We are a household brand that has its appliances made under contract. Our customers in flats with hard floors and low rugs want daily cleaning without daily emptying, so we need a round lidar robot vacuum that also damp-wipes, with a dock that empties it.

1. Volume is 100,000 sets a year, at no more than 130 euros ex works.
2. The robot is at most 380 mm across (bristles aside) and 110 mm high, to pass under furniture. It weighs at most 3.6 kg empty, the set 6.5 kg.
3. The dock takes at most 250 mm of wall, 220 mm of depth and 350 mm of height, including anything that lies on the floor in front of it.
4. Suction is 0.04 bar when cleaning and 0.25 bar when emptying.
5. The robot carries 0.4 kg of dirt and water: at least 0.25 l of dust and 0.2 l of water.
6. It drives at 0.25 m/s or more, crosses rug edges and door strips 8 mm high, and sweeps right up to a wall on one side.
7. It runs 2.5 hours on a charge. Expect an hour's cleaning and one emptying a day for three years.
8. The dock runs on 230 V through a two-pin plug without earth and draws at most 950 W. The set must pass EN 60335-1 and 60335-2-2.
9. It takes the bag we already sell: 2.5 l, with a 2 mm card collar 62 mm wide and 52 mm high. The collar's 30 mm port is centred 28 mm above its lower edge.
10. The robot stops when lifted and stays off stairs. No finger reaches a running dock fan.
11. Users change the bag, empty the bin by hand, clear hair and wash the cloth without tools.
12. The maker is an appliance moulder that assembles by hand with electric screwdrivers. It can't cut gears or set metal thread inserts.

---

## What the limits mean in newtons

I size the robot at its limit: 3.6 kg plus 0.4 kg of load, or 39 N.

- **Carpet:** I allow drag of 18 % of the weight. That is 7 N, or 0.12 N m at each 68 mm wheel.
- **An 8 mm edge:** with 8 N on the caster, each wheel carries 15.6 N. Its lever about the edge is √(34² − 26²) = 21.9 mm, so it needs 0.34 N m.
- **Emptying:** a blocked bag can take the suction to 27 kPa. Over the bag chamber's 24,000 mm² that presses the lid down with 650 N.

## Where things go

| Choice | Taken | Alternative | Why it loses |
|---|---|---|---|
| Emptying | Robot backs into a hollow in the dock; 30 x 18 mm port in its rear wall | Tray with a port under the roller | The roller lies 180 mm ahead of the dock's face: 178 + 180 = 358 mm deep, against 220 |
| Dock fan | Under the bag | Beside it | 158 mm chamber + 110 mm casing = 268 mm, against 250 |
| Lidar | Ahead of the bin, base 62 mm up | Over the bin | Bin top at 76.6 mm + 37 mm of lidar = 114 mm, against 110 |
| Bin | Lifts out upward, behind the roller | Drawer at the rear | The rear wall already holds port, contacts and docking receivers |
| Wheels | Sprung arms | Fixed axles | A fixed wheel can't follow a dip, nor tell that the robot has been lifted |

The battery and main board lie in front, the roller just ahead of the axle line, and the robot's fan behind the bin. The lidar's guard ends at 99 mm.

## Wheels that follow the floor

The gear case is itself the swing arm, so motor, gears and axle move together. It drops 24°, or 29.5 mm at the wheel. A microswitch sees the dropped wheel and the controller stops all motors.

Three moulded spur stages (12:48, 12:46, 12:46) give 58.8:1. The flat brushed motor stalls at 14 mN m, so at 73 % efficiency the wheel gets 0.60 N m, against 0.34 needed. On carpet the motor gives a fifth of that and still turns at about 4,800 rpm: 82 rpm at the wheel, or 0.29 m/s. At stall the last pinion's teeth carry 0.6/0.0184 = 33 N, about 28 MPa in nylon.

The axle runs in two sintered bushes. The inner one reaches 2 mm into the hollow wheel hub. Its middle is 8.5 mm from the tyre's, so it takes about 24 N, or 1 MPa.

The spring pulls 11 N on a 48 mm lever, which gives 7.5 N at the wheel. Fully dropped, only about 2.2 N remains, plus the arm's weight.

## Roller, edges and walls

The roller turns in a deck that floats by up to 6° on its own weight, so it follows rugs. A folded rubber bellows joins the moving deck to the fixed bin inlet. The roller's motor drives through 8.7:1 for about 1,000 rpm. Its first gear is the same piece as in both wheels, so one mould serves three trains.

The bumper's lower edge is 10 mm up. Behind it, ramps under the chassis, hatch, roller guard and mop lead an 8 mm strip under the robot. The side brush reaches 16 mm past the bumper on the right, so the robot follows walls on that side.

## Getting the dirt into the bag

Air enters the dock through a rigid tube with a short rubber lip that suction presses onto the robot. It runs through a duct in the base and a riser with a 30 mm square bore to the bag's port. A screwed cover under the base opens the duct if it clogs.

The lid is 2.2 mm thick with a grid of 11 mm ribs. If each direction carries half the load over 152 mm, the rib tips see about 16 MPa. Ribs also cost less weight than a thick plate.

The dock motor is a 900 W brushed universal type. At 15 s a day it runs under 5 hours in three years, so a brushless motor would be money wasted.

## Mains without an earth

Mains leads are sheathed and run on one side of the motor, most low-voltage wires on the other. The leads of one charging pin and of the lid's switch cross over. A relay breaks each pole of the motor, and a reed switch under the lid's edge feeds both coils, so the fan stops when the lid opens. A grille of 2.6 mm slots covers its inlet. The charging pins carry a 0.5 mA probe current until the robot answers.

In the robot, looms run from the board's edge past the wheel housings to the rear, with slack at the arms and deck. Water hoses run along the rear from the pump to two nozzles over the mop.

## What the main families are made of

At 100,000 sets a year nearly every shape earns its own mould. Most walls are 1.8 to 2.5 mm with about 0.6° of draft. Faces where mould halves meet along the pull generally lean 3° to 4°. Screws into plastic form their own threads in plain pilots, since inserts are out.

| Pieces | Material | Process |
|---|---|---|
| Robot shells, deck, ducts, hubs, bin | ABS | Injection moulding |
| Dock shells, base, chamber, lid | PC-ABS V0 | Injection moulding |
| Motor casing, filter guard | PP V0 | Injection moulding |
| Front panel, bumper window | PC | Injection moulding |
| Flat panes and strips | PC sheet | Die cutting |
| Gear arms, cases, covers, caster fork | PA6-GF30 | Injection moulding |
| Gears | Acetal and PA6, meshing in turn | Injection moulding, wire-cut inserts |
| Tyres | TPE | Moulded over the hub |
| Bellows, dock mouth, motor mounts | EPDM | Compression moulding |
| Axles, caster stem and pin | Steel C10C | Cold heading |
| Charging pins | Brass, nickel-plated | Cold heading |
| Gaskets, pads | Foam | Die cutting |

Motors, fans, ball bearings, battery, ranging module, pump, sensors, power supply and screws are bought.

## Building it and opening it again

Wheel modules, caster, deck, lidar, fan unit and bin are built aside. The chassis takes caster, sensors and switches, then wheels, deck, fan, pump, board and lidar. Rear wall and upper shell follow, then the bumper. Battery, roller guard, side brush and mop go on from below, bin and top panel from above.

The dock grows upward from its base: pins and front panel, duct, supply, casing and motor, lower shell, top, bag and lid. A hatch in the lower shell's deck lets the last plugs be reached.

The top panel lifts off three pairs of magnets and the bin comes straight up. Roller guard, side brush and mop pull off their catches, and the cloth peels off.

## Check against the brief

| Need | Verdict |
|---|---|
| Price | Not costed; quotes must be set against the 130 euros before release. Served by the shared gear, brushed motors, moulded gear trains and self-threading screws |
| Robot size | Met: 344 mm across of 380, 99 mm high of 110 |
| Mass | Estimated at 3.2 kg and 5.9 kg; to be weighed |
| Dock size | Met as drawn: 225 mm wide of 250, 185 mm deep of 220 over pins and cord bushing, which leaves 35 mm for the cord's bend, 305 mm high of 350 |
| Suction | Robot's fan rated 4,200 Pa at 14.4 V. An empty pack's 12 V gives about 2,900 Pa, against 4,000, so the fan must be wound to reach its 20,000 rpm at 12 V. Dock's taken at 27 kPa; both to be tested through filter and bag |
| Dust, water | Met by estimate: 0.33 l and 0.26 l, against 0.25 and 0.2 |
| Speed | Met on the carpet case: 0.29 m/s, against 0.25 |
| 8 mm edges | Torque suffices; the ramps must lift the robot a little and the wheel needs friction of 0.84, so to be tested; if it slips, the tyres need a softer TPE |
| Wall sweeping | Met on the right: 16 mm past the bumper |
| 2.5 h a charge | Missed at full suction: 5 Ah / 4.5 A = 1.1 h. It needs a mean of 2 A, so a quiet setting must be tested, but that can't hold 0.04 bar, where the fan alone draws 2.8 A. Full suction takes 4.5 A x 2.5 h = 11.3 Ah, or 12 more of these cells, which adds 0.6 kg and makes the robot 3.8 kg, against 3.6. Caster, side brush and roller leave no room for them, so the robot would also have to be laid out anew. Question to the buyer: may the 2.5 h be run at less suction, or may the robot and the set weigh more? |
| Three years' duty | The robot's brushed motors see about 1,100 h; to be tested. Missed by the battery: an hour a day takes 4.5 of its 5 Ah about 1,100 times, and common 18650 cells fall to 80 % in 300 to 500 such cycles. That leaves 4 Ah / 4.5 A = 0.9 h. Question to the buyer: long-life cells, or a new pack every year or so? |
| 950 W | By ratings 900 W + about 35 W for the supply; the margin is thin, so the motor must be bought at 915 W at most, tolerance included, and the draw measured |
| EN 60335 | To be tested |
| Bag | Rails fit the collar. Missed for 2.5 l: beside the riser the bag has 99 x 146 x 114 mm, or 1.6 l. A chamber 20 mm wider and 33 mm higher gives about 2.5 l in a dock 245 mm wide and 338 mm high; the lid's load must then be worked out anew, and the filling tested. It adds roughly 0.25 kg, so with 12 more battery cells the set would weigh about 6.75 kg, against 6.5 |
| Lifting, finger guard | Provided; to be tested |
| Stairs | Six floor sensors look down, four at the front and two behind the wheels. With the front four alone the robot could back over a stair and fall on someone. The rear two meet an edge 42 mm before the wheels do, or 0.12 s at the 0.36 m/s that the motor's 6,000 rpm gives on a hard floor, and the robot must stop within that; to be tested. A full pack's 16.8 V would give 0.51 m/s and 0.08 s, so the controller must cap the speed at 0.36 m/s |
| Care without tools | Met for bag, bin, roller and cloth. The side brush clips onto the split end of its shaft and pulls off by hand, where a screw would need a driver; the clip's hold must be tested. Missed for hair in the caster, which doesn't come out. Its stem must clip into its socket and its wheel into the fork, so that both pull out by hand; these clips have to be worked out and their hold tested |

The low bumper is my trade-off: it catches low objects, but any sill above 10 mm stops the robot. A fully dropped wheel also grips weakly.

The model below still has the 5 Ah battery and its layout, and lacks the caster that pulls apart, the larger bag chamber and the fan wound for 12 V. It can't be released without those, nor before the battery's size is settled, since that shapes the chassis mould.

design.py (build123d, millimetres) builds the pieces and their assembly, and ends with product, the parts list, where each made piece names the folder of its shop programs. Its other words: bodies: what moves as one, the first standing still; joins: how the copies of a body hold; joints: a tree, each at 0 in the pose drawn; stops: copies that meet at the end of a range; couples: gears, screws, belts and cables; followers: pushed along until they touch; springs: their two ends; cables: drawn only; order: each copy with the way it comes from, and how far; show: about six seconds of the product at work; bends: pressed aside as the other moves; limbs: a latch, tab or flap that bends as part of its piece; yearly: how many are made in a year; spec: the ratings, loads, sizes and flows of such a product; drives: what moves each axis; tools: tool points with their payload. Part 1 of 5:

FILE: design.py
"""Round lidar robot vacuum, parked with its back against its self-emptying dock. The robot heads toward -y; its right side is -x."""
import functools
import math

from build123d import *


# ---- Moulding
WALL = 2.2
THIN = 1.8
DOCK_WALL = 2.5
RIB = 1.5
DRAFT = 0.6
PLAY = 0.2
BIG_SCREW, BIG_PILOT, BIG_CLEAR, BIG_BOSS = 2.9, 2.3, 3.2, 6.2
SMALL_SCREW, SMALL_PILOT, SMALL_CLEAR, SMALL_BOSS = 2.2, 1.75, 2.5, 4.8
BOARD_T = 1.6
BARB, CATCH_W = 0.5, 8
LEAD_IN, PEG_D, PEG_H = 0.4, 2.4, 4
CORNER_R, ROOT_R = 1, 0.5  # inside corners between walls, and at the roots of ribs and bosses
SHUT_OFF = 4  # where the mould's halves shut on each other along the pull, they lean so much

# ---- Robot, outside
SKIN_R, SKIN_Z, SKIN_LEAN = 167.5, 77, 2  # the side wall's radius at that height, and its lean
RIM_Z = 78.5
PANEL_R, PANEL_Z = 156, 80
STRIP_Y, STRIP_W, STRIP_X, STRIP_R, STRIP_T = -57.5, 33, 72, 8, 1
KEY_X = -95.5  # where the keys end and the right strip begins
TURRET_Y, TURRET_R, TURRET_Z, TURRET_HOLE_R, TURRET_DISC_R = -64, 36.5, 99, 40.5, 33.5
TURRET_GAP = (79.4, 91)  # the lidar looks out between these heights
BUMPER_Z, BUMPER_LIP_R, BUMPER_END, BUMPER_GAP, BUMPER_SLANT = 10, 159.3, 4, 10.5, 18
BEAD_R, BEAD_Z, BEAD_ARC = 172, 22.3, 186
WINDOW_W, WINDOW_H, WINDOW_R, WINDOW_Z = 58, 36, 8, 48
VENT_ROWS, VENT_TOP, VENT_PITCH, VENT_H, VENT_Y, VENT_L, VENT_STEP, VENT_GROUPS = 6, 58, 6.7, 2.4, 40, 22, 25.5, 3

# ---- Robot, frame
FLOOR = 12
FLOOR_TOP, FLOOR_ROOT_R = FLOOR + WALL, 0.6
BUMPER_TRAVEL, BUMPER_SWING = 3, 1.2  # straight back, and in degrees about either guide pin
FLOOR_R, FRONT_WALL_Z = 162, 56  # the floor is set back by the bumper's travel
LEDGE_R, LEDGE_Z, SHELL_Z = 161.5, (74.4, 76.4), (75.6, 77.6)
POST_Z = 66
REAR_POSTS = [(s * x, y) for x, y in ((138, 62), (32, 152)) for s in (1, -1)]
POSTS = REAR_POSTS + [(s * x, y) for x, y in ((26, -146), (114, -99), (104, 112)) for s in (1, -1)]
MAGNET_D, MAGNET_H = 6, 3
PANEL_MAGNETS = [(0, -122), (120, 84), (-120, 84)]
BUMPER_STOP_X, BUMPER_STOP_Y = 62, -36  # ribs that take a knock from the front and from the side
GUIDE_PINS, GUIDE_PIN_D = [(58, -138), (-58, -138)], 4.4
STRIP_SCREW_R, STRIP_SCREW_ANGLES = 166.4, [-90 + s * a for a in (12, 36, 60) for s in (1, -1)]
BUMP_SWITCHES, BUMP_SWITCH_Z = [(80, -126), (-80, -126)], 24
LEAF_L, LEAF_W, LEAF_T, LEAF_BEND, LEAF_Y, LEAF_SEAT, LEAF_FOOT = 102, 8, 0.6, 2.4, -159.1, 38, (0, -149)
CLIFFS = [(42, -141.5, 16), (-42, -141.5, -16), (120, -84.8, 0), (-120, -84.8, 0), (140, 42, 0), (-140, 42, 0)]  # x, y, turn; the last two guard the robot as it backs
CLIFF_L, CLIFF_W = 17, 8
FRONT_SENSOR_SCREWS, FRONT_SENSOR_Z = [(12, -143), (-12, -143)], 43
EYE_D, REAR_EYE_X, EYE_Z, WALL_EYE_Y, WALL_PANE = 6, 14, 66, -22, (21, 14, 1)
CONTACT_X, CONTACT_Z, CONTACT_L, CONTACT_W, CONTACT_T, CONTACT_LEG = 42, 56, 20, 9, 0.4, 7
PORT_W, PORT_H, PORT_Z = 30, 18, 28
BATTERY, BATTERY_Y, BATTERY_ROOF = (132, 37, 37), -87.5, 52.2
PLUG_BAY, PLUG_BAY_ROOF, BATTERY_SOCKET, SOCKET = (-17, 29, -73, -55), 40, (6, -62), (10, 5)  # behind the hatch, with a finger's room each side of the plug
HATCH_SCREWS = [(x, y) for x in (48, -48) for y in (-114.5, -60.5)]
SKID_X, SKID_Y, SKID_Z = 21.3, (-151, -128, -119, -110), 4  # ramps that lift the caster onto a sill
HATCH_SKID_X, HATCH_SKID_Y, HATCH_SKID_Z = 24, (-84, -68, -65, -62), 7.5
BOARD_Z, BOARD_X, BOARD_Y, BOARD_NOTCH_R, BOARD_EDGE_R = 57, 95, (-139, -78), 50, 152
BOARD_SCREWS = [(60, -100), (-60, -100), (13, -121), (-13, -121)]
PLUG_SERIES = {"PicoBlade": (1.25, 4.7, 5.7), "ZH": (1.5, 4.5, 5.6), "PH": (2, 6, 8), "XH": (2.5, 7, 9.8), "Micro-Fit": (3, 6.8, 15.3)}  # pitch; how far socket and mated plug reach
MAIN_PLUGS = {  # x, y, turn, series, poles; the Micro-Fit sockets lie flat and open to the rear, and the pump's lead doesn't fit the speaker's socket
    "battery": (58, -85, 0, "Micro-Fit", 3), "roller": (72, -85, 0, "Micro-Fit", 2), "charge": (86, -82.5, 0, "PH", 2), "fan": (-74, -90, 0, "XH", 6),
    "left wheel": (91, -97, 90, "PH", 7), "right wheel": (-91, -97, 90, "PH", 7), "pump": (91, -111, 90, "PicoBlade", 2), "side brush": (-88, -113, 90, "PicoBlade", 2),
    "speaker": (82.5, -120, 90, "ZH", 2), "lidar": (-56, -82, 0, "PicoBlade", 7), "keys": (-55, -89, 0, "PicoBlade", 4), "wall sensor": (-77, -123, 0, "PicoBlade", 3),
    "left sensors": (64, -130, 0, "PicoBlade", 8), "right sensors": (-64, -130, 180, "PicoBlade", 8), "front sensor": (0, -135, 0, "PicoBlade", 5), "rear sensors": (-47, -135, 0, "PicoBlade", 6),
    "left floor sensor": (70, -123, 0, "ZH", 3), "right floor sensor": (-70, -123, 0, "ZH", 3)}
KEY_BOARD, KEY_BOARD_Z, KEY_SCREWS = (-93, -62, -85, -30), 65.4, [(-84, -80), (-84, -35)]
KEYS = [(-84, STRIP_Y + s * STRIP_W / 4) for s in (1, -1)]
KEY_BAR_X, KEY_PLUG, TACT_H = -58, (-67, -66), 5
SPEAKER_AT = (90, -100)
MOP_Y, MOP_X, MOP_R, MOP_RIM, MOP_CLOTH_T, MOP_CATCH_Y, MOP_REAR_CATCH = 58, 126, 157, 7, 3, 80, (78, 133.6)
MOP_FLOAT, MOP_NOSE, MOP_SPRINGS, MOP_SPRING = (-1, 2), (46.5, 9.6), [(70, 98), (-70, 98)], (8, 0.5)
GUTTER_Y, GUTTER_W, DRIP_PITCH, DRIP_HOLES = 67, 5, 22, 11
PUMP_AT, PUMP_EARS, PUMP_SEAT = (54, 134), 14, 21
NOZZLES = [(100, GUTTER_Y), (-100, GUTTER_Y)]
DRAIN, DRAIN_D = (0, 42), 6  # lets spilt water out of the bin's bay

# ---- Wheel modules, in the side view about the axle: u to the rear, v up, w outward
WHEEL_D, WHEEL_W, RIM_D, TRACK, TREAD_LUGS = 68, 16, 60, 230, 24
AXLE_Z, AXLE_D = WHEEL_D / 2, 4.97  # it runs in 5 mm bushes
ARM_X = TRACK / 2 + WHEEL_W / 2 + 1  # the gear arm's back
ARM_PIVOT, ARM_PIN_D, ARM_PIN_L, ARM_LUG, ARM_DROP = (-70, -12), 4, 40, (-25.5, 7), 24
ARM_MOTOR, ARM_HORN, ARM_PEG = (-52, 11), (-63, 35.9), (-39, -3.6)
ARM_EARS = [(22.5, 8), (-26, 25.3), (-28, -21)]
CASE_PLATE, CASE_DEPTH, CASE_WALL = 2, 12.5, 2
PIN_D, GEAR_PIN_L, PIN_SEAT = 2, 14, 0.8
BUSH_BORE, BUSH_OD, BUSH_L, BUSH_FLANGE, BUSH_T, BUSH_CH = 5, 9, 5, 13, 2, 0.3
PINION = (0.5, 12, 0.3)  # module, teeth, profile shift
FIRST_WHEEL, FIRST_PINION = (0.5, 48, -0.3), (0.7, 12, 0.3)
SECOND_WHEEL, SECOND_PINION = (0.7, 46, -0.3), (0.8, 12, 0.3)
AXLE_WHEEL = (0.8, 46, -0.3)
IDLER, ROLLER_WHEEL = (0.7, 31, -0.3), (0.7, 26, 0.3)
HOUSING_ROOF, HOUSING_SCREWS, HOUSING_PEGS = 67, [(99.5, 21), (114, 43), (149, -10)], [(99.5, 6), (149, 14)]
SPRING_X, SPRING_D, SPRING_WIRE, SPRING_HOOK = 131, 6, 0.7, 10
LIFT_SWITCH_X, MOTOR_LEAD = 115, (102, -34)
FLAT_MOTOR = (32, 19.5, 2, 9, 6, 1.2, 8.5, 2.5)  # can, length, shaft, its length, boss, its height, screws from the middle, their thread
ROLLER_MOTOR = (27.7, 37.8, 2.3, 9, 10, 2, 8, 2.5)
LIDAR_MOTOR = (24.4, 12.3, 2, 8, 6, 1.2, 8.5, 2)
SWITCH_PINS, SWITCH_TAGS, SWITCH_PLUNGER, SWITCH_T = 6.5, 5.08, -1.5, 5.8
SWITCH_FREE, SWITCH_WORKED, SWITCH_STROKE = 7.2, 5.75, 2.1  # the plunger's tip from the holes; it trips at 6.4 and bottoms at 5.1

# ---- Caster, brush deck and side brush
CASTER_Y, CASTER_TRAIL, CASTER_D, CASTER_W, CASTER_WELL_R, CASTER_ROOF, CASTER_SOCKET, STEM_D = -132, 7, 22, 13, 20, 32.2, 44, 5
ROLLER_Y, ROLLER_D, ROLLER_X, CORE, CORE_BORE = -18, 40, (-86, 74), 13, 9
ROLLER_Z = ROLLER_D / 2
BLADE_T, BLADE_V = 1.6, 3.2
DECK_X, DECK_Z, DECK_PIVOT, DECK_STUB_D, DECK_FLOAT, SADDLE_X = (-91, 77), 6, (-70, 30), 4.4, (-1.5, 6), 82
DECK_FLANGE, DECK_CATCHES = (-49, 13), (-56, 44)
THROAT_W, THROAT_H, THROAT_Z, THROAT_Y = 54, 16, 32.5, 8
BELLOWS_L, BELLOWS_FOLD, BELLOWS_T, INLET_SCREWS, INLET_PEGS = 20, 2.6, 1.3, [(37, 23), (-37, 23)], [(45, 23), (-45, 23)]
GUARD_NOSE = (-60, 9)
DECK_MOTOR, DECK_EARS, DECK_MOUNTS = (-28, 28.5), [(13.5, 6), (-28, 43.8), (-20, -5.3)], [(6, 31), (-32, 2)]
DECK_STOP, DECK_STOP_Z = (-66, -15), 49.6
SIDE_BRUSH, SIDE_DRIVE, SIDE_EARS, SIDE_SEAT, SIDE_REACH, SIDE_TURN = (-98, -112), (-91, -102), [(-73, -116), (-104, -83.5)], 21, 90, -67

# ---- Lidar, from its base's underside
LIDAR_Z = 62
LIDAR_SCREW_R, LIDAR_SCREW_ANGLES = 44, (-15, -68, -112, 195)
LIDAR_MOTOR_AT, BELT_Z, BELT_D, PULLEY_D, TURNTABLE_D = (-47, 22), 5.6, 1.5, 9, 54
LIDAR_BEARING, LIDAR_BEARING_Z = (25, 32, 4), 4  # 6705
HEAD_R, HEAD_Z, LENS_X, LENS_Z, HOOD_SCREW_R, HOOD_SCREW_ANGLES = 29, (11, 32), 13, 23.5, 22.2, (0, 172)  # uneven, so the hood fits one way only
CODE_R, CODE_T, CODE_TOP, CODE_TEETH = 21.3, 1.2, 6.4, 15
GUARD_HINGE_ANGLES, GUARD_TAIL, GUARD_ROCK, GUARD_SPRING, GUARD_SWITCH = (-48, -132), (0, 46), 1.1, (8.5, 0.5), (13.5, 46.8, 2.7)

# ---- Bin, ducts and fan
BIN_X, BIN_Y, BIN_Z, TANK_X, TANK_Y, BAY_WALL_Z = 92, (18, 82), 73.4, 31, 112, 64
FAN_PORT, EMPTY_PORT = (-55, 26, 54, 15), (0, 29.5, 28, 17)  # x, z, width, height
VALVE_AT, VALVE_Z, VALVE_PIN = (77, 102), 30, 7
LATCH_X, LATCH_W, LATCH_LIFT, HOOK_Z, BIN_LID_Z = -6, 14, 6, 64.4, 74.8  # the lid squeezes its 2 mm seal to 1.4
BIN_HINGES, BIN_HINGE, BIN_PIN_L, BIN_LID_OPEN = (-76, 16), (14.5, BIN_Z), 12, 110
FILTER_X, FILTER_T, FILTER_TOP = (-87, -23), 12, 70.2
FLAP_WEB, FLAP_SWING, INLET_STUD_L, EMPTYING_STUD_L = 0.6, 45, 1.1, 1.8
DUCT_Y, FAN_DUCT_Z, EMPTY_DUCT_Z, EMPTY_DUCT_X = 83.1, 38, 48, 21
DUCT_SCREWS, DUCT_PEGS = [(-99.5, 99), (24.5, 122), (-24.5, 138)], [(-99.5, 91), (24.5, 136)]
FAN_AT, FAN_R, FAN_INLET_D, FAN_EARS, FAN_SEAT = (-55, 117), 33, 28, [(-26, 93), (-90.5, 126)], 45

# ---- Dock, about its own middle
DOCK_Y, DOCK_W, DOCK_D, DOCK_H, DOCK_R = 251, 225, 178, 305, (38, 20)  # corner radii left and right
DOCK_DRAFT = 0.55  # the sides lean so much toward the seam
SKIRT_Z, SEAM_Z, BAND_Z, BAND_T = 3, 151, 296, 2.3
FRONT_X, FRONT_Z, FRONT_WRAP, LIGHT_Z, LIGHT_D = -86, 126, -72, 137, 3.6
RECESS_W, RECESS_Z, RECESS_DEPTH, RECESS_R = 152, (89, 123.7), 13, 420
BAY_R, BAY_Z = 175, 80.5  # the hollow that the robot backs into
HOLE_D, HOLE_COLUMNS, HOLE_ROWS, HOLE_PITCH, HOLE_Z, HOLE_Y = 3.4, 11, 7, (8.1, 9.1), 70.3, (15, 0)  # the field's middle, right and left
LID_X, LID_R, LID_INSET = -94, 40, 3.6

# ---- Dock, inside
BASE_Z = SKIRT_Z
BASE_TOP = BASE_Z + DOCK_WALL
STEP_Z = SEAM_Z + 3
DOCK_POSTS = [(-70, 44), (-70, -44), (66, 64), (68, -42)]
BASE_RIBS = ([(74, -88, 98), (52, -102, 104), (30, -104, 104), (4, -14, 104), (-22, 14, 104), (-46, 30, 104)],  # y, from x, to x
             [(-92, -70, 70), (-34, 28, 82), (-4, -2, 82), (20, -26, 82), (48, -52, 82), (86, -78, 80)])  # x, from y, to y
FEET = [(x, y) for x in (-88, 92) for y in (-62, 62)]
TUB, TUB_R, TUB_Z, TUB_WALL, COLLAR_Z = (-80, 78, -79, 79), (32, 12), 162, 3, 300.7
LID_RIB_PITCH, LID_RIB_H = 26, 11  # 27 kPa press the lid down with 650 N
HINGE, HINGE_D, HINGE_Y, LUG_T, LID_OPEN = (86, 299.5), 2, 50, 2, 100
CATCH_MAGNETS, REED_AT = [(-87, 30), (-87, -30)], (-87, 7)
LID_MAGNETS = CATCH_MAGNETS + [(-87, 0)]  # the third lies over one end of the reed switch
RISER_AT, RISER, RISER_Z, DOCK_DUCT_Z = (-54, 0), 34, (46, 244), 44  # the riser stands on a 3 mm seal
BAG_PORT_Z, BAG_PORT_D, COLLAR = 264, 30, (62, 52, 2)  # the port is as wide as the riser
DOCK_MOTOR, DOCK_MOTOR_Z, CASING_Z, CASING_POSTS = (22, 11), (56, 114, 146), 50, [(42, 46), (38, -25), (-16, 14)]
OUTLET_W, OUTLET_Z, LEAD_NOTCH = 72, (53, 101), (215, 4.2, 106)  # the motor's lead enters its casing at this angle, width and height
GRILLE_D, GRILLE_SLOT, GRILLE_PITCH = 42, 2.6, 4.4
PLUG_HATCH = (-57, 57, -73, -42)  # in the lower shell's deck, over the board's plugs
DOCK_DUCT_Y, DOCK_DUCT_SCREWS, COVER_SCREWS = -57, [(25, -40), (-42, 24), (-46, -44)], [(5, -11), (-62, -33)]
BRACKET_X, BRACKET_Y, BRACKET_T, BRACKET_TOP, FRONT_SCREWS = (33, 62), -62, 3, 73, [(x, z) for x in (52, -52) for z in (20, 68)]
PIN_NOSE, PIN_COLLAR_Y, PIN_TRAVEL, PIN_SPRING = 6, -75, 2, (7.6, 0.5)
DOCK_BOARD, DOCK_BOARD_Y, DOCK_BOARD_SCREWS = (124, 64, 112), -66, [(x, z) for x in (57, -57) for z in (96, 117)]  # width, height, middle
DOCK_PLUGS = {"mains": (-45, 137), "supply in": (-45, 113), "motor": (-45, 86), "supply out": (30, 90), "pins": (44, 104), "lid": (50, 138)}  # x, z
EMITTER_Z = 122
SUPPLY_AT, SUPPLY_Z, SUPPLY_HOLES = (-8, 57), 14, (69.9, 44.5)
CORD_AT, CORD_D = (-60, 22), 6  # x, z; H05VV-F 2 x 0.75
PAD = (86, 76, 10)


# ======== Sketches and features that all pieces share

def polar(r, angle, about=(0, 0)):
    return about[0] + r * math.cos(math.radians(angle)), about[1] + r * math.sin(math.radians(angle))


def bearing_of(a, b):
    return math.degrees(math.atan2(b[1] - a[1], b[0] - a[0]))


def tan(angle):
    return math.tan(math.radians(angle))


def rect(x0, x1, y0, y1, r=0):
    with BuildSketch() as sketch:
        with Locations(((x0 + x1) / 2, (y0 + y1) / 2)):
            Rectangle(abs(x1 - x0), abs(y1 - y0))
        if isinstance(r, tuple):  # one radius at the left, one at the right
            fillet(sketch.vertices().group_by(Axis.X)[0], r[0])
            fillet(sketch.vertices().group_by(Axis.X)[-1], r[1])
        elif r:
            fillet(sketch.vertices(), r)
    return sketch.sketch


def window(x, y, width, height, r=0):
    return rect(x - width / 2, x + width / 2, y - height / 2, y + height / 2, r)


def discs(d, spots=((0, 0),)):
    with BuildSketch() as sketch:
        with Locations(*spots):
            Circle(d / 2)
    return sketch.sketch


def polygon(*points, r=0):
    with BuildSketch() as sketch:
        with BuildLine():
            Polyline(*points, close=True)
        make_face()
        if r:
            fillet(sketch.vertices(), r)
    return sketch.sketch


def softened(sketch, r):
    """The sketch with its sharp corners rounded."""
    with BuildSketch() as soft:
        add(sketch)
        sharp = [b.vertices().sort_by_distance(b @ 0)[0] for wire in soft.wires() for edges in [wire.order_edges()] for a, b in zip(edges[-1:] + edges, edges) if (a % 1).get_angle(b % 0) > 5]
        fillet(sharp, r)
    return soft.sketch


def hull(*circles):
    """A taut band round circles (centre, radius), given anticlockwise."""
    pairs = list(zip(circles, circles[1:] + circles[:1]))
    normals = [bearing_of(a, b) - math.degrees(math.acos((ra - rb) / math.dist(a, b))) for (a, ra), (b, rb) in pairs]
    with BuildSketch() as sketch:
        with BuildLine():
            for ((a, ra), (b, rb)), before, after in zip(pairs, normals[-1:] + normals, normals):
                ThreePointArc(polar(ra, before, a), polar(ra, before + (after - before) % 360 / 2, a), polar(ra, after, a))
                Line(polar(ra, after, a), polar(rb, after, b))
        make_face()
    return sketch.sketch


def sector(r0, r1, start, end):
    middle = (start + end) / 2
    with BuildSketch() as sketch:
        with BuildLine():
            for r in (r0, r1):
                ThreePointArc(polar(r, start), polar(r, middle), polar(r, end))
            for angle in (start, end):
                Line(polar(r0, angle), polar(r1, angle))
        make_face()
    return sketch.sketch


def prism(sketch, start, end, taper=DRAFT, on=Plane.XY):
    """The sketch extruded from start to end along the plane's normal, narrowing on the way by the taper."""
    way = on.z_dir * math.copysign(1, end - start)
    solids = [Solid.extrude(face, way * abs(end - start)) for face in (on.offset(start) * sketch).faces()]
    if taper:
        sides = lambda solid: [face for face in solid.faces() if abs(face.normal_at().dot(way)) < 0.5]
        solids = [solid.draft(sides(solid), Plane(on.offset(start).origin, z_dir=way), taper) for solid in solids]
    return Part(solids)


def pad(sketch, start, end, taper=DRAFT, on=Plane.XY):
    add(prism(sketch, start, end, taper, on))


def pocket(sketch, start, end, taper=DRAFT, on=Plane.XY):
    add(prism(sketch, start, end, taper, on), mode=Mode.SUBTRACT)


def plate(sketch, start, end, on=Plane.XY):
    pad(sketch, start, end, 0, on)


def pierce(sketch, start, end, on=Plane.XY):
    pocket(sketch, start, end, 0, on)


def revolved(*profile, arc=360, start=0):
    """A profile of (radius, height) turned about z."""
    with BuildPart() as solid:
        revolve(Plane.XZ.rotated((0, 0, start)) * polygon(*profile), Axis.Z, arc)
    return solid.part


def rounded(solid, radius, end=-1):
    """The solid with the edges of its top (-1) or its bottom (0) rounded."""
    with BuildPart() as piece:
        add(solid)
        fillet(piece.edges().group_by(Axis.Z)[end], radius)
    return piece.part


def inside_corners(piece, *heights):
    """The edges where two faces meet in a hollow; with heights, only those that lie level at one of them."""
    normals, corners = {}, ShapeList()
    for face in piece.faces():
        for edge in face.edges():
            if not heights or any(all(abs((edge @ t).Z - z) < 0.01 for t in (0, 0.5, 1)) for z in heights):
                normal = face.normal_at(edge @ 0.5)
                if edge in normals and normal.cross(edge % 0.5).dot(normals[edge]) > 0.5:
                    corners.append(edge)
                normals[edge] = normal
    return corners


def upright(edges):
    return [edge for edge in edges if abs((edge @ 1 - edge @ 0).Z) > 5]


def rooted(sketch, root, tip, radius=ROOT_R, taper=DRAFT):
    """A pad with a radius round its root."""
    floor = prism(window(0, 0, 999, 999), root, 2 * root - tip, 0)
    with BuildPart() as piece:
        add(floor)
        pad(sketch, root, tip, taper)
        fillet(inside_corners(piece, root), radius)
        add(floor, mode=Mode.SUBTRACT)
    return piece.part


def bosses(spots, root, tip, small=False, on=Plane.XY, floor=None, radius=0):
    """Bosses for thread-forming screws, their pilots cored down to the root."""
    d, pilot = (SMALL_BOSS, SMALL_PILOT) if small else (BIG_BOSS, BIG_PILOT)
    feet = discs(d + 2 * abs(tip - root) * tan(DRAFT), spots)
    add(rooted(feet, root, tip, radius) if radius else prism(feet, root, tip, on=on))
    pocket(discs(pilot, spots), tip, root if floor is None else floor, on=on)


def lead_in(d, mouth, way, spots=((0, 0),), on=Plane.XY):
    """Chamfers the mouth of a bore that runs from there with (1) or against (-1) the plane's normal."""
    pocket(discs(d + 2 * LEAD_IN, spots), mouth, mouth + way * (LEAD_IN + 0.1), 45, on)


def lugs(screws, pegs, walls, foot):
    """Lugs at the foot of a wall, each webbed to a point in it: pilots for screws from below, then holes that drop over pegs."""
    for spot, wall in zip(screws + pegs, walls):
        pad(hull((spot, BIG_BOSS / 2), (wall, 0.9)), foot, foot + (11 if spot in screws else PEG_H + 1))
    pocket(discs(BIG_PILOT, screws), foot, foot + 11)
    if pegs:
        pocket(discs(PEG_D + PLAY, pegs), foot, foot + PEG_H + 1)
        lead_in(PEG_D + PLAY, foot, 1, pegs)


def skids(x, ys, low, root):
    """A pair of ramps under a floor: down, level and up again at these four y."""
    side = polygon(*zip(ys, (root, low, low, root)))
    for s in (1, -1):
        add(prism(side, s * x - 2, s * x + 2, 0, SIDE) & prism(window(s * x, 0, 2, 400), root, low - 1))


def ribs(across, along, root, top):
    for y, x0, x1 in across:
        pad(rect(x0, x1, y - RIB / 2, y + RIB / 2), root, top)
    for x, y0, y1 in along:
        pad(rect(x - RIB / 2, x + RIB / 2, y0, y1), root, top)


def catch(foot, ledge, root=1.4, ramp=0, width=CATCH_W):
    """A tapering snap arm whose outer face stands on x = 0; its barb hooks outward over a ledge at that height. With a ramp under the barb it lets go on a pull."""
    lean, tip = (ledge - foot) * tan(DRAFT), ledge + ramp
    side = polygon((0, foot), (lean, ledge), (lean + BARB + PLAY, tip), (lean + BARB + PLAY, tip + 0.5), (-0.1, tip + 2.6), (0.25 - root, tip + 2.6), (-root, foot))
    return prism(side, -width / 2, width / 2, 0, Plane.XZ) & prism(window(0, 0, 8, width), foot, tip + 3, SHUT_OFF)


def barb_way(foot, barb, width=CATCH_W, reach=1):
    """The room under a catch's barb, open past its foot; its faces lean like the catch's sides."""
    tip = window(0, 0, 2 * reach, width - 2 * (barb - foot) * tan(SHUT_OFF))
    return prism(tip, barb, foot - 4, -SHUT_OFF) & prism(rect(0, 2 * width, -width, width), barb, foot - 4, 0)


FRONT = Plane.XZ  # sketches in x and z; its offsets run toward -y
SIDE = Plane.YZ  # sketches in y and z; its offsets run toward +x


def skin_r(z):
    return SKIN_R + (SKIN_Z - z) * tan(SKIN_LEAN)


def skin(inset, low=0, high=PANEL_Z):
    """The cone of the robot's side wall."""
    return revolved((0, low), (skin_r(low) - inset, low), (skin_r(high) - inset, high), (0, high), start=45)


def behind(y):
    """All that lies behind the slanting gap, which passes y at the rim."""
    at = lambda z: (y + (RIM_Z - z) * tan(BUMPER_SLANT), z)
    return prism(polygon(at(-20), (250, -20), (250, 110), at(110)), -250, 250, 0, SIDE)


def radial(x):
    """A plane on the robot's axis that faces the rear wall at x; its sketches lie across and up."""
    way = Vector(x, math.sqrt(SKIN_R**2 - x**2), 0).normalized()
    return Plane((0, 0, 0), x_dir=Vector(0, 0, 1).cross(way), z_dir=way)


# ======== Gear trains

def centres(a, b):
    return a[0] * (a[1] + b[1]) / 2


def elbow(a, ra, b, rb):
    """The point ra from a and rb from b, left of the line from a to b."""
    d = math.dist(a, b)
    return polar(ra, bearing_of(a, b) + math.degrees(math.acos((ra**2 + d**2 - rb**2) / (2 * ra * d))), a)


def meshed(at, turn, gear, other_at, other):
    """The turn that puts the other gear's teeth into this one's gaps."""
    line = bearing_of(at, other_at)
    return line + 180 + 180 / other[1] - (turn - line) * gear[1] / other[1]


def teeth(module, count, shift):
    """An involute spur gear, 20 degrees, with a tooth on +x and the backlash of a moulded gear."""
    pitch = module * count / 2
    base, tip, root = pitch * math.cos(math.radians(20)), pitch + module * (1 + shift), pitch - module * (1.25 - shift)
    involute = lambda angle: math.tan(angle) - angle
    half = lambda r: math.degrees((math.pi / 2 + 2 * shift * tan(20) - 0.12) / count + involute(math.radians(20)) - involute(math.acos(min(base / r, 1))))
    radii, edges = (root, pitch + module * shift, tip), []
    for k in range(count):
        up, down = ([polar(r, 360 * k / count + s * half(r)) for r in radii] for s in (-1, 1))
        edges += [Edge.make_three_point_arc(*up), Edge.make_line(up[2], down[2]), Edge.make_three_point_arc(*down[::-1]),
                  Edge.make_line(down[0], polar(root, 360 * (k + 1) / count - half(root)))]
    return Sketch([Face(Wire(edges))])


def root_d(gear):
    return gear[0] * (gear[1] - 2.5 + 2 * gear[2])


ARM_SECOND = (-centres(AXLE_WHEEL, SECOND_PINION), 0)
ARM_FIRST = elbow(ARM_SECOND, centres(SECOND_WHEEL, FIRST_PINION), ARM_MOTOR, centres(FIRST_WHEEL, PINION))
ARM_ROOM = ((0, 0), 20), (ARM_MOTOR, 11.8), (ARM_FIRST, 13.4)
DECK_IDLER = polar(centres(ROLLER_WHEEL, IDLER), 108)
DECK_FIRST = elbow(DECK_IDLER, centres(IDLER, FIRST_PINION), DECK_MOTOR, centres(FIRST_WHEEL, PINION))
DECK_ROOM = ((0, 0), 10.8), (DECK_IDLER, 12.2), (DECK_MOTOR, 11.4), (DECK_FIRST, 13.4)
HUB = (CASE_PLATE + 0.1, CASE_DEPTH - 0.1)  # the room between plate and cover
THRUST_D, THRUST_H, GATE_R = 4.4, 0.5, 3.2  # a gear on a pin runs between two collars; its gate lies outside them
GEAR_ENDS = (HUB[0] + THRUST_H, HUB[1] - THRUST_H)


def motor_screws(motor, at, across):
    return [polar(s * motor[6], across, at) for s in (1, -1)]


ARM_MOTOR_TURN = bearing_of(ARM_MOTOR, ARM_FIRST) + 90
DECK_MOTOR_TURN = bearing_of(DECK_MOTOR, DECK_FIRST) + 90


def cluster_gear(wheel, wheel_w, pinion=None, pinion_w=None):
    """A wheel, cored to a web, with or without a pinion, on a hub that runs on a steel pin."""
    free_face, web = (wheel_w[1], wheel_w[0] + THIN) if pinion and pinion_w[0] < wheel_w[0] else (wheel_w[0], wheel_w[1] - THIN)
    with BuildPart() as gear:
        plate(teeth(*wheel), *wheel_w)
        pierce(discs(root_d(wheel) - 3.2), free_face, web)
        if pinion:
            plate(teeth(*pinion), *pinion_w)
        for end in GEAR_ENDS:
            pad(discs(4.5), web, end)
        pierce(discs(PIN_D + 0.1), *GEAR_ENDS)
    return gear.part


FIRST_W, SECOND_W = (3.5, 7), (8, GEAR_ENDS[1])  # the wheels' faces


def make_first_gear():
    return cluster_gear(FIRST_WHEEL, FIRST_W, FIRST_PINION, (FIRST_W[1], GEAR_ENDS[1]))


def make_second_gear():
    return cluster_gear(SECOND_WHEEL, SECOND_W, SECOND_PINION, (GEAR_ENDS[0], SECOND_W[0]))


def make_idler():
    return cluster_gear(IDLER, (7.6, GEAR_ENDS[1]))


PINION_W = (3, 8, 10.2)  # its teeth, and the cap that stops it on the end of the shaft


def pinion_for(motor):
    start, face, cap = PINION_W
    with BuildPart() as gear:
        plate(teeth(*PINION), start, face)
        plate(discs(4.6), face, cap)
        pierce(discs(motor[2] - 0.04), start, motor[3])  # pressed over the knurl of the motor's shaft
        lead_in(motor[2] - 0.04, start, 1)
    return gear.part


def make_wheel_pinion():
    return pinion_for(FLAT_MOTOR)


def make_roller_pinion():
    return pinion_for(ROLLER_MOTOR)


AXLE_GEAR_W, AXLE_WEB, AXLE_HUB_D, AXLE_HUB_END = (2.6, 7.5), 5.3, 9.5, 11
AXLE_GATE = (4.9, 0)  # on a boss beside the hub, clear of the axle's collar


def make_axle_gear():
    with BuildPart() as gear:
        plate(teeth(*AXLE_WHEEL), *AXLE_GEAR_W)
        pierce(discs(root_d(AXLE_WHEEL) - 4), AXLE_GEAR_W[0], AXLE_WEB)
        pad(discs(AXLE_HUB_D), AXLE_WEB, HUB[0])
        pad(discs(AXLE_HUB_D) + hull(((3.2, 0), 1.5), (AXLE_GATE, 1)), AXLE_WEB, AXLE_HUB_END)
        pierce(discs(AXLE_D - 0.06), HUB[0], AXLE_HUB_END)  # pressed over the axle's knurl
        lead_in(AXLE_D - 0.06, AXLE_HUB_END, -1)
    return gear.part


DRIVE_BEARING, DRIVE_BEARING_W = (12, 18, 4), -1.2  # 6701, sealed toward the dirt
TAIL_BEARING, TAIL_BEARING_W = (4, 9, 4), 8  # 684
CASE_PILOT = DRIVE_BEARING[1] + 3.6


def make_roller_gear():
    bore, _, width = DRIVE_BEARING
    shoulder, nose = DRIVE_BEARING_W + width, DRIVE_BEARING_W - 0.5
    with BuildPart() as gear:
        pad(teeth(*ROLLER_WHEEL), HUB[1], 7.6)
        pad(discs(bore + 1.8), 7.6, shoulder)
        plate(discs(bore + 0.04), shoulder, nose)
        chamfer(gear.edges().group_by(Axis.Z)[0], 0.3)
        peg = CORE_BORE - PLAY
        pad(window(0, 0, peg, peg, 1.5), nose, nose - 3)  # drives the roller
        pad(window(0, 0, peg - 0.1, peg - 0.1, 1.5), nose - 3, -10, 10)  # lets it tilt out
        pocket(discs(TAIL_BEARING[1]), HUB[1], TAIL_BEARING_W)  # grips the bearing as it narrows
        lead_in(TAIL_BEARING[1], HUB[1], -1)
        pocket(discs(7.6), TAIL_BEARING_W, 0.5)
        pocket(discs(5.2), 0.5, -8, 4)
    return gear.part


def gear_case(room, ears, motor, motor_at, motor_turn, pins, back):
    """The tray of a gear train: back plate, wall, ears for the cover, seats for the motor and the gear pins."""
    outline = hull(*[(at, r + CASE_WALL) for at, r in room])
    for tab in (*back, discs(SMALL_BOSS + 0.7, ears)):
        pad(tab, 0, CASE_PLATE, 2)
    pad(outline, 0, CASE_DEPTH, 1)
    bosses(ears, CASE_PLATE, CASE_DEPTH, small=True)
    add(rounded(prism(hull(*[(at, r + 0.1) for at, r in room]), CASE_DEPTH, CASE_PLATE), 0.8, 0), mode=Mode.SUBTRACT)
    pierce(hull(*[(at, r + CASE_WALL) for at, r in room]) - hull(*[(at, r + 0.95) for at, r in room]), CASE_DEPTH - 0.8, CASE_DEPTH)
    pierce(discs(motor[4] + 0.1, [motor_at]) + discs(motor[7] + 0.3, motor_screws(motor, motor_at, motor_turn)), 0, CASE_PLATE)
    plate(discs(THRUST_D, pins), CASE_PLATE, CASE_PLATE + THRUST_H)
    pierce(discs(PIN_D - 0.02, pins), PIN_SEAT, CASE_PLATE + THRUST_H)


def gear_cover(room, ears, pins):
    """Its lid, with a lip that laps over a step in the wall against dust."""
    plate(hull(*[(at, r + CASE_WALL - 0.1) for at, r in room]) + discs(SMALL_BOSS + 0.3, ears), CASE_DEPTH, CASE_DEPTH + CASE_PLATE)
    plate(hull(*[(at, r + CASE_WALL - 0.1) for at, r in room]) - hull(*[(at, r + 1.05) for at, r in room]), CASE_DEPTH, CASE_DEPTH - 0.6)
    pierce(discs(SMALL_CLEAR, ears), CASE_DEPTH, CASE_DEPTH + CASE_PLATE)
    pad(discs(4.6, pins), CASE_DEPTH + CASE_PLATE, PIN_SEAT + GEAR_PIN_L + 1.2)
    plate(discs(THRUST_D, pins), CASE_DEPTH, CASE_DEPTH - THRUST_H)
    pierce(discs(PIN_D + 0.05, pins), CASE_DEPTH - THRUST_H, PIN_SEAT + GEAR_PIN_L + 0.1)
    lead_in(PIN_D + 0.05, CASE_DEPTH - THRUST_H, 1, pins)


# ======== Wheel modules

HORN_D = 4.4
HORN_DROPPED = polar(math.dist(ARM_PIVOT, ARM_HORN), bearing_of(ARM_PIVOT, ARM_HORN) - ARM_DROP, ARM_PIVOT)
LIFT_SWITCH = (LIFT_SWITCH_X, round(HORN_DROPPED[0] + HORN_D / 2 + SWITCH_WORKED - 0.1, 1))  # it hangs under the housing's roof
LIFT_SWITCH_Z = HOUSING_ROOF - 2 - SWITCH_T


def other_hand(piece, about):
    with BuildPart() as mirrored:
        mirror(piece, about=about)
    return mirrored.part


def bush_seat(inside, out):
    """The bush's flange lies flush with the inside, where the gear or the collar keeps it in."""
    pad(discs(BUSH_FLANGE + 3.4), inside + out * CASE_PLATE, inside + out * BUSH_L)
    pierce(discs(BUSH_FLANGE + PLAY), inside, inside + out * BUSH_T)
    pierce(discs(BUSH_OD - 0.04), inside, inside + out * BUSH_L)
    lead_in(BUSH_OD - 0.04, inside + out * BUSH_T, out)


@functools.cache
def make_left_gear_arm():
    horn_w = SPRING_X - ARM_X
    with BuildPart() as arm:
        back = polygon(ARM_PIVOT, (ARM_PIVOT[0], ARM_PIVOT[1] - 4), (ARM_FIRST[0], ARM_PIVOT[1] - 4), ARM_MOTOR, (ARM_MOTOR[0] - 12, ARM_MOTOR[1]))
        horn = hull(((ARM_MOTOR[0] - 4, ARM_MOTOR[1] + 13), 4.5), (ARM_HORN, 2.4))
        gear_case(ARM_ROOM, ARM_EARS, FLAT_MOTOR, ARM_MOTOR, ARM_MOTOR_TURN, [ARM_FIRST, ARM_SECOND], [back, horn, discs(9.3, [ARM_PIVOT])])
        pad(discs(HORN_D, [ARM_HORN]), CASE_PLATE, horn_w + 3)  # the spring's hook
        pad(discs(HORN_D, [ARM_HORN]), 0, LIFT_SWITCH_X - ARM_X - 4)  # presses the lift switch when the wheel hangs free
        pad(discs(5.6, [ARM_PEG]), 0, -9)  # meets the floor when the wheel has dropped
        pocket(discs(2.4, [ARM_PEG]), -9, -2)
        pad(discs(9, [ARM_PIVOT]), CASE_PLATE, ARM_LUG[1])
        pad(discs(9, [ARM_PIVOT]), 0, ARM_LUG[0])
        for end in ARM_LUG:
            pocket(discs(ARM_PIN_D + 0.15, [ARM_PIVOT]), 0, end, -DRAFT)
        lead_in(ARM_PIN_D + 0.6, ARM_LUG[0], 1, [ARM_PIVOT])
        bush_seat(CASE_PLATE, -1)
    return arm.part


def make_right_gear_arm():
    return other_hand(make_left_gear_arm(), Plane.XY)


@functools.cache
def make_left_gear_cover():
    with BuildPart() as cover:
        gear_cover(ARM_ROOM, ARM_EARS, [ARM_FIRST, ARM_SECOND])
        bush_seat(CASE_DEPTH, 1)
    return cover.part


def make_right_gear_cover():
    return other_hand(make_left_gear_cover(), Plane.XY)


WHEEL_AT = (-1 - WHEEL_W, -1)  # along w
AXLE_STUB_D, AXLE_COLLAR, AXLE_END = 4, (AXLE_HUB_END, 12.4), CASE_DEPTH + BUSH_L
AXLE_SHOULDER = CASE_PLATE - BUSH_L - 0.2
AXLE_TIP = AXLE_SHOULDER - 8


def axle_profile():
    r, stub, (low, high) = AXLE_D / 2, AXLE_STUB_D / 2, AXLE_COLLAR
    return [(0, AXLE_TIP), (stub - LEAD_IN, AXLE_TIP), (stub, AXLE_TIP + LEAD_IN), (stub, AXLE_SHOULDER), (r - 0.2, AXLE_SHOULDER), (r, AXLE_SHOULDER + 0.2), (r, low), (3.75, low), (3.75, high),
            (r, high), (r, AXLE_END - LEAD_IN), (r - LEAD_IN, AXLE_END), (0, AXLE_END)]


def make_axle():  # the stub and the gear's seat are knurled
    with BuildPart() as axle:
        add(revolved(*axle_profile()))
    return axle.part


@functools.cache
def make_wheel_hub():
    back, face = WHEEL_AT
    with BuildPart() as hub:
        pad(discs(RIM_D), back, face)
        pocket(discs(RIM_D - 3.8), face, back + 2)
        pad(discs(8), back + 2, AXLE_SHOULDER)
        for k in range(6):
            pad(Rot(0, 0, 60 * k) * rect(3, RIM_D / 2 - 1.2, -0.65, 0.65), back + 2, back + 9)
        fillet(upright(inside_corners(hub)), CORNER_R)
        fillet(inside_corners(hub, back + 2), ROOT_R)
        pierce(discs(AXLE_STUB_D - 0.04), AXLE_SHOULDER, AXLE_TIP - 0.5)  # pressed over the axle's knurl
        pocket(discs(AXLE_STUB_D + 0.4), AXLE_SHOULDER, AXLE_SHOULDER - 0.6, 25)  # lead-in
        pocket(discs(AXLE_STUB_D), back, AXLE_TIP - 2.5)
    return hub.part


def make_tyre():
    back, face = WHEEL_AT
    with BuildSketch() as tread:
        Circle(WHEEL_D / 2)
        with PolarLocations(WHEEL_D / 2, TREAD_LUGS, 180 / TREAD_LUGS):
            Rectangle(3, 3, mode=Mode.SUBTRACT)
    with BuildPart() as tyre:
        for end in WHEEL_AT:
            pad(tread.sketch, (back + face) / 2, end)
        pocket(discs(RIM_D), back, face)
    return tyre.part


SPRING_Y = ARM_HORN[0] + HORN_D / 2, SPRING_HOOK
SPRING_Z = AXLE_Z + ARM_HORN[1]


def make_wheel_spring():
    return coil(SPRING_D, SPRING_WIRE, SPRING_Y[1] - SPRING_Y[0])


def coil(outer, wire, length):
    with BuildPart() as spring:
        plate(discs(outer) - discs(outer - 2 * wire), 0, length)
    return spring.part


PIVOT_END, HOUSING_R = ARM_LUG[1] + 2.5, 1.8


def pivot_bore():
    return prism(discs(ARM_PIN_D - 0.03, [(ARM_PIVOT[0], AXLE_Z + ARM_PIVOT[1])]), 60, ARM_X + PIVOT_END, 0, SIDE)


def housing_plan(out):
    """The rooms of a wheel housing seen from above, grown by out: the gear arm's with its motor, and the wheel's."""
    inner, step, lug, outer, r = ARM_X + ARM_LUG[0] - 0.7 - out, 104.5 - out, ARM_X + ARM_LUG[1] + 0.7 + out, 143 + out, HOUSING_R + out
    arm = rect(inner, lug, -77 - out, -23 + out, r) + rect(step, outer, -67.5 - out, 28.5 + out, r)
    return softened(arm, CORNER_R + THIN - out), rect(step, ARM_X + 2 + out, -28 - out, 37 + out, r)


@functools.cache
def make_left_wheel_housing():
    wheel_roof = WHEEL_D + 2
    with BuildPart() as housing:
        for sketch, top in zip(housing_plan(THIN), (HOUSING_ROOF, wheel_roof + THIN)):
            add(rounded(prism(sketch, FLOOR_TOP, top), CORNER_R + THIN))
        lugs(HOUSING_SCREWS, HOUSING_PEGS, ((104, 21), (114, 38), (144, -10), (104, 6), (144, 14)), FLOOR_TOP)
        for sketch, top in zip(housing_plan(0), (HOUSING_ROOF - 2, wheel_roof)):
            add(rounded(prism(sketch, FLOOR_TOP, top), CORNER_R), mode=Mode.SUBTRACT)
        pad(rect(ARM_X + 3, ARM_X + 12, -1, 1), HOUSING_ROOF - 2, AXLE_Z + ARM_ROOM[0][1] + CASE_WALL)  # upper stop
        pad(rect(SPRING_X - 1.7, SPRING_X + 1.7, SPRING_HOOK, SPRING_HOOK + 3), HOUSING_ROOF, SPRING_Z + 3.2)  # the spring's hook
        plate(rect(SPRING_X - 4.5, SPRING_X + 5.5, -4, SPRING_HOOK + 2), HOUSING_ROOF - 4, HOUSING_ROOF - 2)  # the spring sinks onto this as the wheel drops
        pierce(rect(LIFT_SWITCH_X - 5, SPRING_X + 4.5, -66.3, -41.5) + rect(SPRING_X - 3.4, SPRING_X + 3.4, -42, SPRING_HOOK), HOUSING_ROOF - 2, HOUSING_ROOF)
        pad(discs(1.95, [(LIFT_SWITCH[0] + s * SWITCH_PINS / 2, LIFT_SWITCH[1]) for s in (1, -1)]), HOUSING_ROOF - 2, LIFT_SWITCH_Z)
        add(pivot_bore(), mode=Mode.SUBTRACT)
        pierce(discs(6, [MOTOR_LEAD]), HOUSING_ROOF - 2, HOUSING_ROOF)  # the motor's cable
    return housing.part


def make_right_wheel_housing():
    return other_hand(make_left_wheel_housing(), Plane.YZ)


# ======== Caster, about its stem

FORK_Z, FORK_R = (24, 26.2), CORNER_R + 2
FORK_GAP = CASTER_W / 2 + 0.4
CASTER_PIN_D, CASTER_PIN_X = 3, 9


def make_caster_fork():
    skirt = FLOOR - 2
    cheeks = lambda y0, y1: Sketch() + [rect(s * FORK_GAP, s * (FORK_GAP + WALL), y0, y1) for s in (1, -1)]
    with BuildPart() as fork:
        add(rounded(prism(discs(2 * CASTER_WELL_R - 2), FORK_Z[1], skirt), FORK_R))
        pad(discs(9.5), FORK_Z[1], CASTER_ROOF - WALL)
        pocket(softened(discs(2 * CASTER_WELL_R - 6) - cheeks(-CASTER_WELL_R, CASTER_WELL_R), 1.5), skirt, FORK_Z[0])
        fillet(inside_corners(fork, *FORK_Z), CORNER_R)
        pocket(rect(-FORK_GAP, FORK_GAP, 10, 25), skirt, 19)  # room for the wheel
        pad(cheeks(CASTER_TRAIL - 5, CASTER_TRAIL + 5), skirt, CASTER_D / 2 - 4)
        pierce(discs(STEM_D - 0.04), FORK_Z[0], CASTER_ROOF)
        lead_in(STEM_D - 0.04, FORK_Z[0], 1)
        pierce(discs(CASTER_PIN_D - 0.04, [(CASTER_TRAIL, CASTER_D / 2)]), -25, 25, SIDE)
        pierce(discs(CASTER_PIN_D + 1.6, [(CASTER_TRAIL, CASTER_D / 2)]), CASTER_PIN_X, 25, SIDE)  # lets the pin's head in
    return fork.part


def make_caster_wheel():
    with BuildPart() as wheel:
        for s in (1, -1):
            side = s * CASTER_W / 2
            add(revolved((0, 0), (CASTER_D / 2, 0), (CASTER_D / 2 - 0.2, side / 2), (CASTER_D / 2 - 1.2, side), (0, side)))
            pocket(discs(CASTER_D - 5.5) - discs(6.5), side, s)
        fillet(inside_corners(wheel), CORNER_R)
        pierce(discs(CASTER_PIN_D + 0.25), -CASTER_W, CASTER_W)
    return wheel.part


def caster_pin_profile():
    r, end = CASTER_PIN_D / 2, CASTER_PIN_X
    return [(0, -end), (r - 0.3, -end), (r, 0.3 - end), (r, end), (r + 0.6, end), (r + 0.6, end + 1), (0, end + 1)]


def make_caster_pin():  # knurled under its head
    with BuildPart() as pin:
        add(revolved(*caster_pin_profile()))
    return pin.part


STEM_GROOVE = (CASTER_SOCKET + 0.2, CASTER_SOCKET + 0.95)


def make_caster_stem():
    with BuildPart() as stem:
        add(revolved((0, FORK_Z[0] - 1.5), (4, FORK_Z[0] - 1.5), (4, FORK_Z[0]), (STEM_D / 2, FORK_Z[0]), (STEM_D / 2, CASTER_SOCKET + 2.4), (STEM_D / 2 - 0.4, CASTER_SOCKET + 2.8), (0, CASTER_SOCKET + 2.8)))
        pierce(discs(STEM_D + 1) - discs(4), *STEM_GROOVE)  # takes a DIN 6799 clip
    return stem.part


# ======== Brush deck

def deck_arch(out, low=DECK_Z):
    """The roller's tunnel in the side view, its legs spread for draft."""
    return hull(((ROLLER_Y, ROLLER_Z), ROLLER_D / 2 + 2 + out), ((ROLLER_Y, -40), ROLLER_D / 2 + 3.1 + out)) & rect(-80, 40, low, 80)


def deck_body(out):
    ends = prism(rect(DECK_X[0] + WALL - out, DECK_X[1] - WALL + out, -80, 40), DECK_Z, 60)
    arch = prism(deck_arch(out), DECK_X[0] - 5, DECK_X[1] + 5, 0, SIDE) & ends
    return arch + prism(rect(-THROAT_W / 2 - 1 - out, THROAT_W / 2 + 1 + out, ROLLER_Y + 2, THROAT_Y - WALL + out + 0.3), DECK_Z, ROLLER_Z + ROLLER_D / 2 + 2.6 + out)


ARM_BOTTOM = 16
DECK_ARMS = [(DECK_X[1] - WALL - 0.6, DECK_X[1]), (-DECK_X[1], WALL + 0.6 - DECK_X[1])]
LATCH_Z = 14


def on_deck(spots):
    return [(ROLLER_Y + u, ROLLER_Z + v) for u, v in spots]


def under_arms():
    return [prism(rect(x0 - 4, x1 + 4, DECK_PIVOT[0] - 10, DECK_FLANGE[0]), DECK_Z, ARM_BOTTOM, SHUT_OFF) for x0, x1 in DECK_ARMS]

def make_brush_deck():
    with BuildPart() as deck:
        add(deck_body(WALL))
        plate(rect(DECK_X[0], DECK_X[1], *DECK_FLANGE), DECK_Z, DECK_Z + 2)
        fillet(inside_corners(deck, DECK_Z + 2).filter_by(Axis.X), CORNER_R)
        for (x0, x1), out in zip(DECK_ARMS, (1, -1)):
            add(prism(rect(x0, x1, DECK_PIVOT[0] - 4, ROLLER_Y - 15), DECK_Z, DECK_PIVOT[1] + 3) - under_arms())
            pad(discs(DECK_STUB_D, [DECK_PIVOT]), out * (DECK_X[1] - 1), out * (SADDLE_X + 3), on=SIDE)
        pad(rect(*DECK_ARMS[0], ROLLER_Y - 1, ROLLER_Y + 11), DECK_Z, ROLLER_Z + DECK_MOUNTS[0][1] + 4)  # carries the gear case
        plate(rect(DECK_PIVOT[0] - 3.6, ROLLER_Y - 15, ARM_BOTTOM, DECK_PIVOT[1] + 3) + rect(DECK_FLANGE[0] + 0.2, ROLLER_Y, DECK_Z, ARM_BOTTOM + 1) + deck_arch(WALL)
              + rect(ROLLER_Y - 0.6, ROLLER_Y + 10.6, ROLLER_Z, ROLLER_Z + DECK_MOUNTS[0][1] + 4), DECK_X[1] - 1, DECK_X[1], SIDE)
        with BuildPart(mode=Mode.SUBTRACT) as tunnel:
            add(deck_body(0))
            fillet([edge for end in (0, -1) for edge in tunnel.faces().sort_by(Axis.X)[end].edges().sort_by(Axis.Z)[1:]], CORNER_R)
        for x in DECK_CATCHES:
            for y, out in zip(DECK_FLANGE, (-1, 1)):
                pad(rect(x - 7, x + 7, y, y - out * 1.5), DECK_Z + 2, LATCH_Z)
                pierce(rect(x - 4.3, x + 4.3, y - out * 1.5, y - out * 4), DECK_Z, DECK_Z + 2)
        add(throat_core(), mode=Mode.SUBTRACT)
        add([cap_notch(), driver_hole()], mode=Mode.SUBTRACT)
        pierce(deck_end_holes(), DECK_X[1] - 4, DECK_X[1], SIDE)
    return deck.part


def deck_end_holes():
    return discs(CASE_PILOT + PLAY, on_deck([(0, 0)])) + discs(BIG_CLEAR, on_deck(DECK_MOUNTS))


def throat_core():
    return prism(window(0, THROAT_Z, THROAT_W, THROAT_H, 4), -THROAT_Y + 4, -60, 0, FRONT)


def cap_outline(out):
    return hull(((ROLLER_Y, ROLLER_Z), 6 + out), ((ROLLER_Y, 0), 6.5 + out)) & rect(-80, 40, DECK_Z, 80)


def cap_notch():
    return prism(cap_outline(0.15), DECK_X[0] - 30, DECK_X[0] + 4, 0, SIDE)


def driver_hole():  # the way to the gear case's front screw
    return prism(discs(7, on_deck(DECK_MOUNTS[1:])), DECK_X[0] - 30, DECK_ARMS[1][1] + 0.5, 0, SIDE)


def make_deck_clamp():
    with BuildPart() as clamp:
        plate(window(0, 0, 6.2, 19, 2), 0, 2)
        pierce(discs(SMALL_CLEAR, [(0, 6), (0, -6)]), 0, 2)
    return clamp.part


def make_roller_gear_case():
    with BuildPart() as case:
        webs = [hull((DECK_MOUNTS[0], 3.4), (DECK_IDLER, 6)), hull((DECK_MOUNTS[1], 3.4), (DECK_FIRST, 6))]
        gear_case(DECK_ROOM, DECK_EARS, ROLLER_MOTOR, DECK_MOTOR, DECK_MOTOR_TURN, [DECK_FIRST, DECK_IDLER], webs)
        pad(discs(BIG_BOSS + 0.2, DECK_MOUNTS), CASE_PLATE, 9)
        pocket(discs(BIG_PILOT, DECK_MOUNTS), 0, 9)
        _, outer, width = DRIVE_BEARING
        plate(discs(CASE_PILOT), 0, -2)  # pilots in the deck
        plate(discs(CASE_PILOT + 1.2), CASE_PLATE, DRIVE_BEARING_W + width)
        pierce(discs(outer - 0.04), DRIVE_BEARING_W, DRIVE_BEARING_W + width)
        lead_in(outer - 0.04, DRIVE_BEARING_W + width, -1)
        pierce(discs(outer - 2), -2, DRIVE_BEARING_W)
    return case.part


def make_roller_gear_cover():
    with BuildPart() as cover:
        gear_cover(DECK_ROOM, DECK_EARS, [DECK_FIRST, DECK_IDLER])
        bore, _, width = TAIL_BEARING
        plate(discs(bore + 1.4), CASE_DEPTH, TAIL_BEARING_W + width)
        plate(discs(bore), TAIL_BEARING_W + width, TAIL_BEARING_W + 0.2)  # enters the bearing in the roller gear
        chamfer(cover.edges().group_by(Axis.Z)[0], 0.3)
        pocket(discs(1.8), CASE_DEPTH + CASE_PLATE, TAIL_BEARING_W + 1.6)
    return cover.part


ROLLER_BEARING = (6, 13, 5)  # 686
BLADE_X = (ROLLER_X[0] + 9.5, ROLLER_X[1] - 3.5)


def chevron(thickness):
    """The V that blades and bristles follow, to bring dirt to the middle."""
    (x0, x1), half = BLADE_X, thickness / 2
    line = [(x0, -BLADE_V), ((x0 + x1) / 2, BLADE_V), (x1, -BLADE_V)]
    return polygon(*[(x, y - half) for x, y in line], *[(x, y + half) for x, y in line[::-1]])


def quarter(k):
    return Plane.XY.rotated((90 * k, 0, 0))


def make_roller_core():
    x0, x1 = ROLLER_X
    with BuildPart() as core:
        plate(window(0, 0, CORE, CORE, 1.5), x0 + 7, x1 - 1, SIDE)
        for end, way in ((x0 + 8, -1), (x1 - 2, 1)):  # hair shields
            add(SIDE * revolved((0, end - way * 0.3), (13, end), (13, end + way * 1.7), (0, end + way * 2)))
        plate(discs(17), x0 + 7, x0, SIDE)
        for k in range(4):
            plate(chevron(BLADE_T + 2.4) - chevron(BLADE_T), CORE / 2, CORE / 2 + 2.5, quarter(k))
        for bore in roller_bores():
            add(bore, mode=Mode.SUBTRACT)
    return core.part


def roller_bores():
    (x0, x1), middle, bore = ROLLER_X, sum(ROLLER_X) / 2, window(0, 0, CORE_BORE, CORE_BORE, 1.5)
    seat = prism(discs(ROLLER_BEARING[1] - 0.06), x0, x0 + ROLLER_BEARING[2], 0, SIDE)
    return [prism(bore, x0 + ROLLER_BEARING[2], middle - 1, on=SIDE) + seat, prism(bore, x1, middle + 1, on=SIDE)]


def swept_by_roller():
    return prism(discs(ROLLER_D), *ROLLER_X, 0, SIDE)


def make_roller_blade():
    with BuildPart() as blade:
        pad(chevron(BLADE_T - 0.05), CORE / 2, ROLLER_D / 2)
        add(swept_by_roller(), mode=Mode.INTERSECT)
    return blade.part


def make_bristle_strip():
    with BuildPart() as strip:
        plate(chevron(BLADE_T), CORE / 2, CORE / 2 + 3)
        (x0, x1), count = BLADE_X, 24
        tufts = [(x0 + (x1 - x0) * (k + 0.5) / count, BLADE_V * (1 - 2 * abs(2 * (k + 0.5) / count - 1))) for k in range(count)]
        pad(discs(1.5, tufts), CORE / 2 + 3, ROLLER_D / 2, -5)
        add(swept_by_roller(), mode=Mode.INTERSECT)
    return strip.part


def make_roller_cap():
    inside = DECK_X[0] + WALL + 0.4
    with BuildPart() as cap:
        plate(cap_outline(0), DECK_X[0], inside, SIDE)
        plate(discs(24, on_deck([(0, 0)])) + cap_outline(0), inside, inside + 1.8, SIDE)
        plate(discs(8, on_deck([(0, 0)])), inside + 1.8, ROLLER_X[0], SIDE)
        plate(discs(ROLLER_BEARING[0], on_deck([(0, 0)])), ROLLER_X[0], ROLLER_X[0] + ROLLER_BEARING[2], SIDE)
        pocket(discs(3, on_deck([(0, 0)])), DECK_X[0], ROLLER_X[0] + 3.5, on=SIDE)
    return cap.part


GUARD_RAMP = BARB + PLAY
GUARD_Y = (DECK_FLANGE[0] + 1.75, DECK_FLANGE[1] - 1.75)
LIP, LIP_Y = (150, DECK_Z, 1.5), 2  # it scrapes the floor


def guard_catches():
    return [Location((x, y, 0), (0, 0, turn)) for x in DECK_CATCHES for y, turn in zip(GUARD_Y, (-90, 90))]


NOSE_ROOT = DECK_FLANGE[0] + 0.5


def barb_windows():
    return [place * barb_way(DECK_Z, LATCH_Z + GUARD_RAMP) for place in guard_catches()]
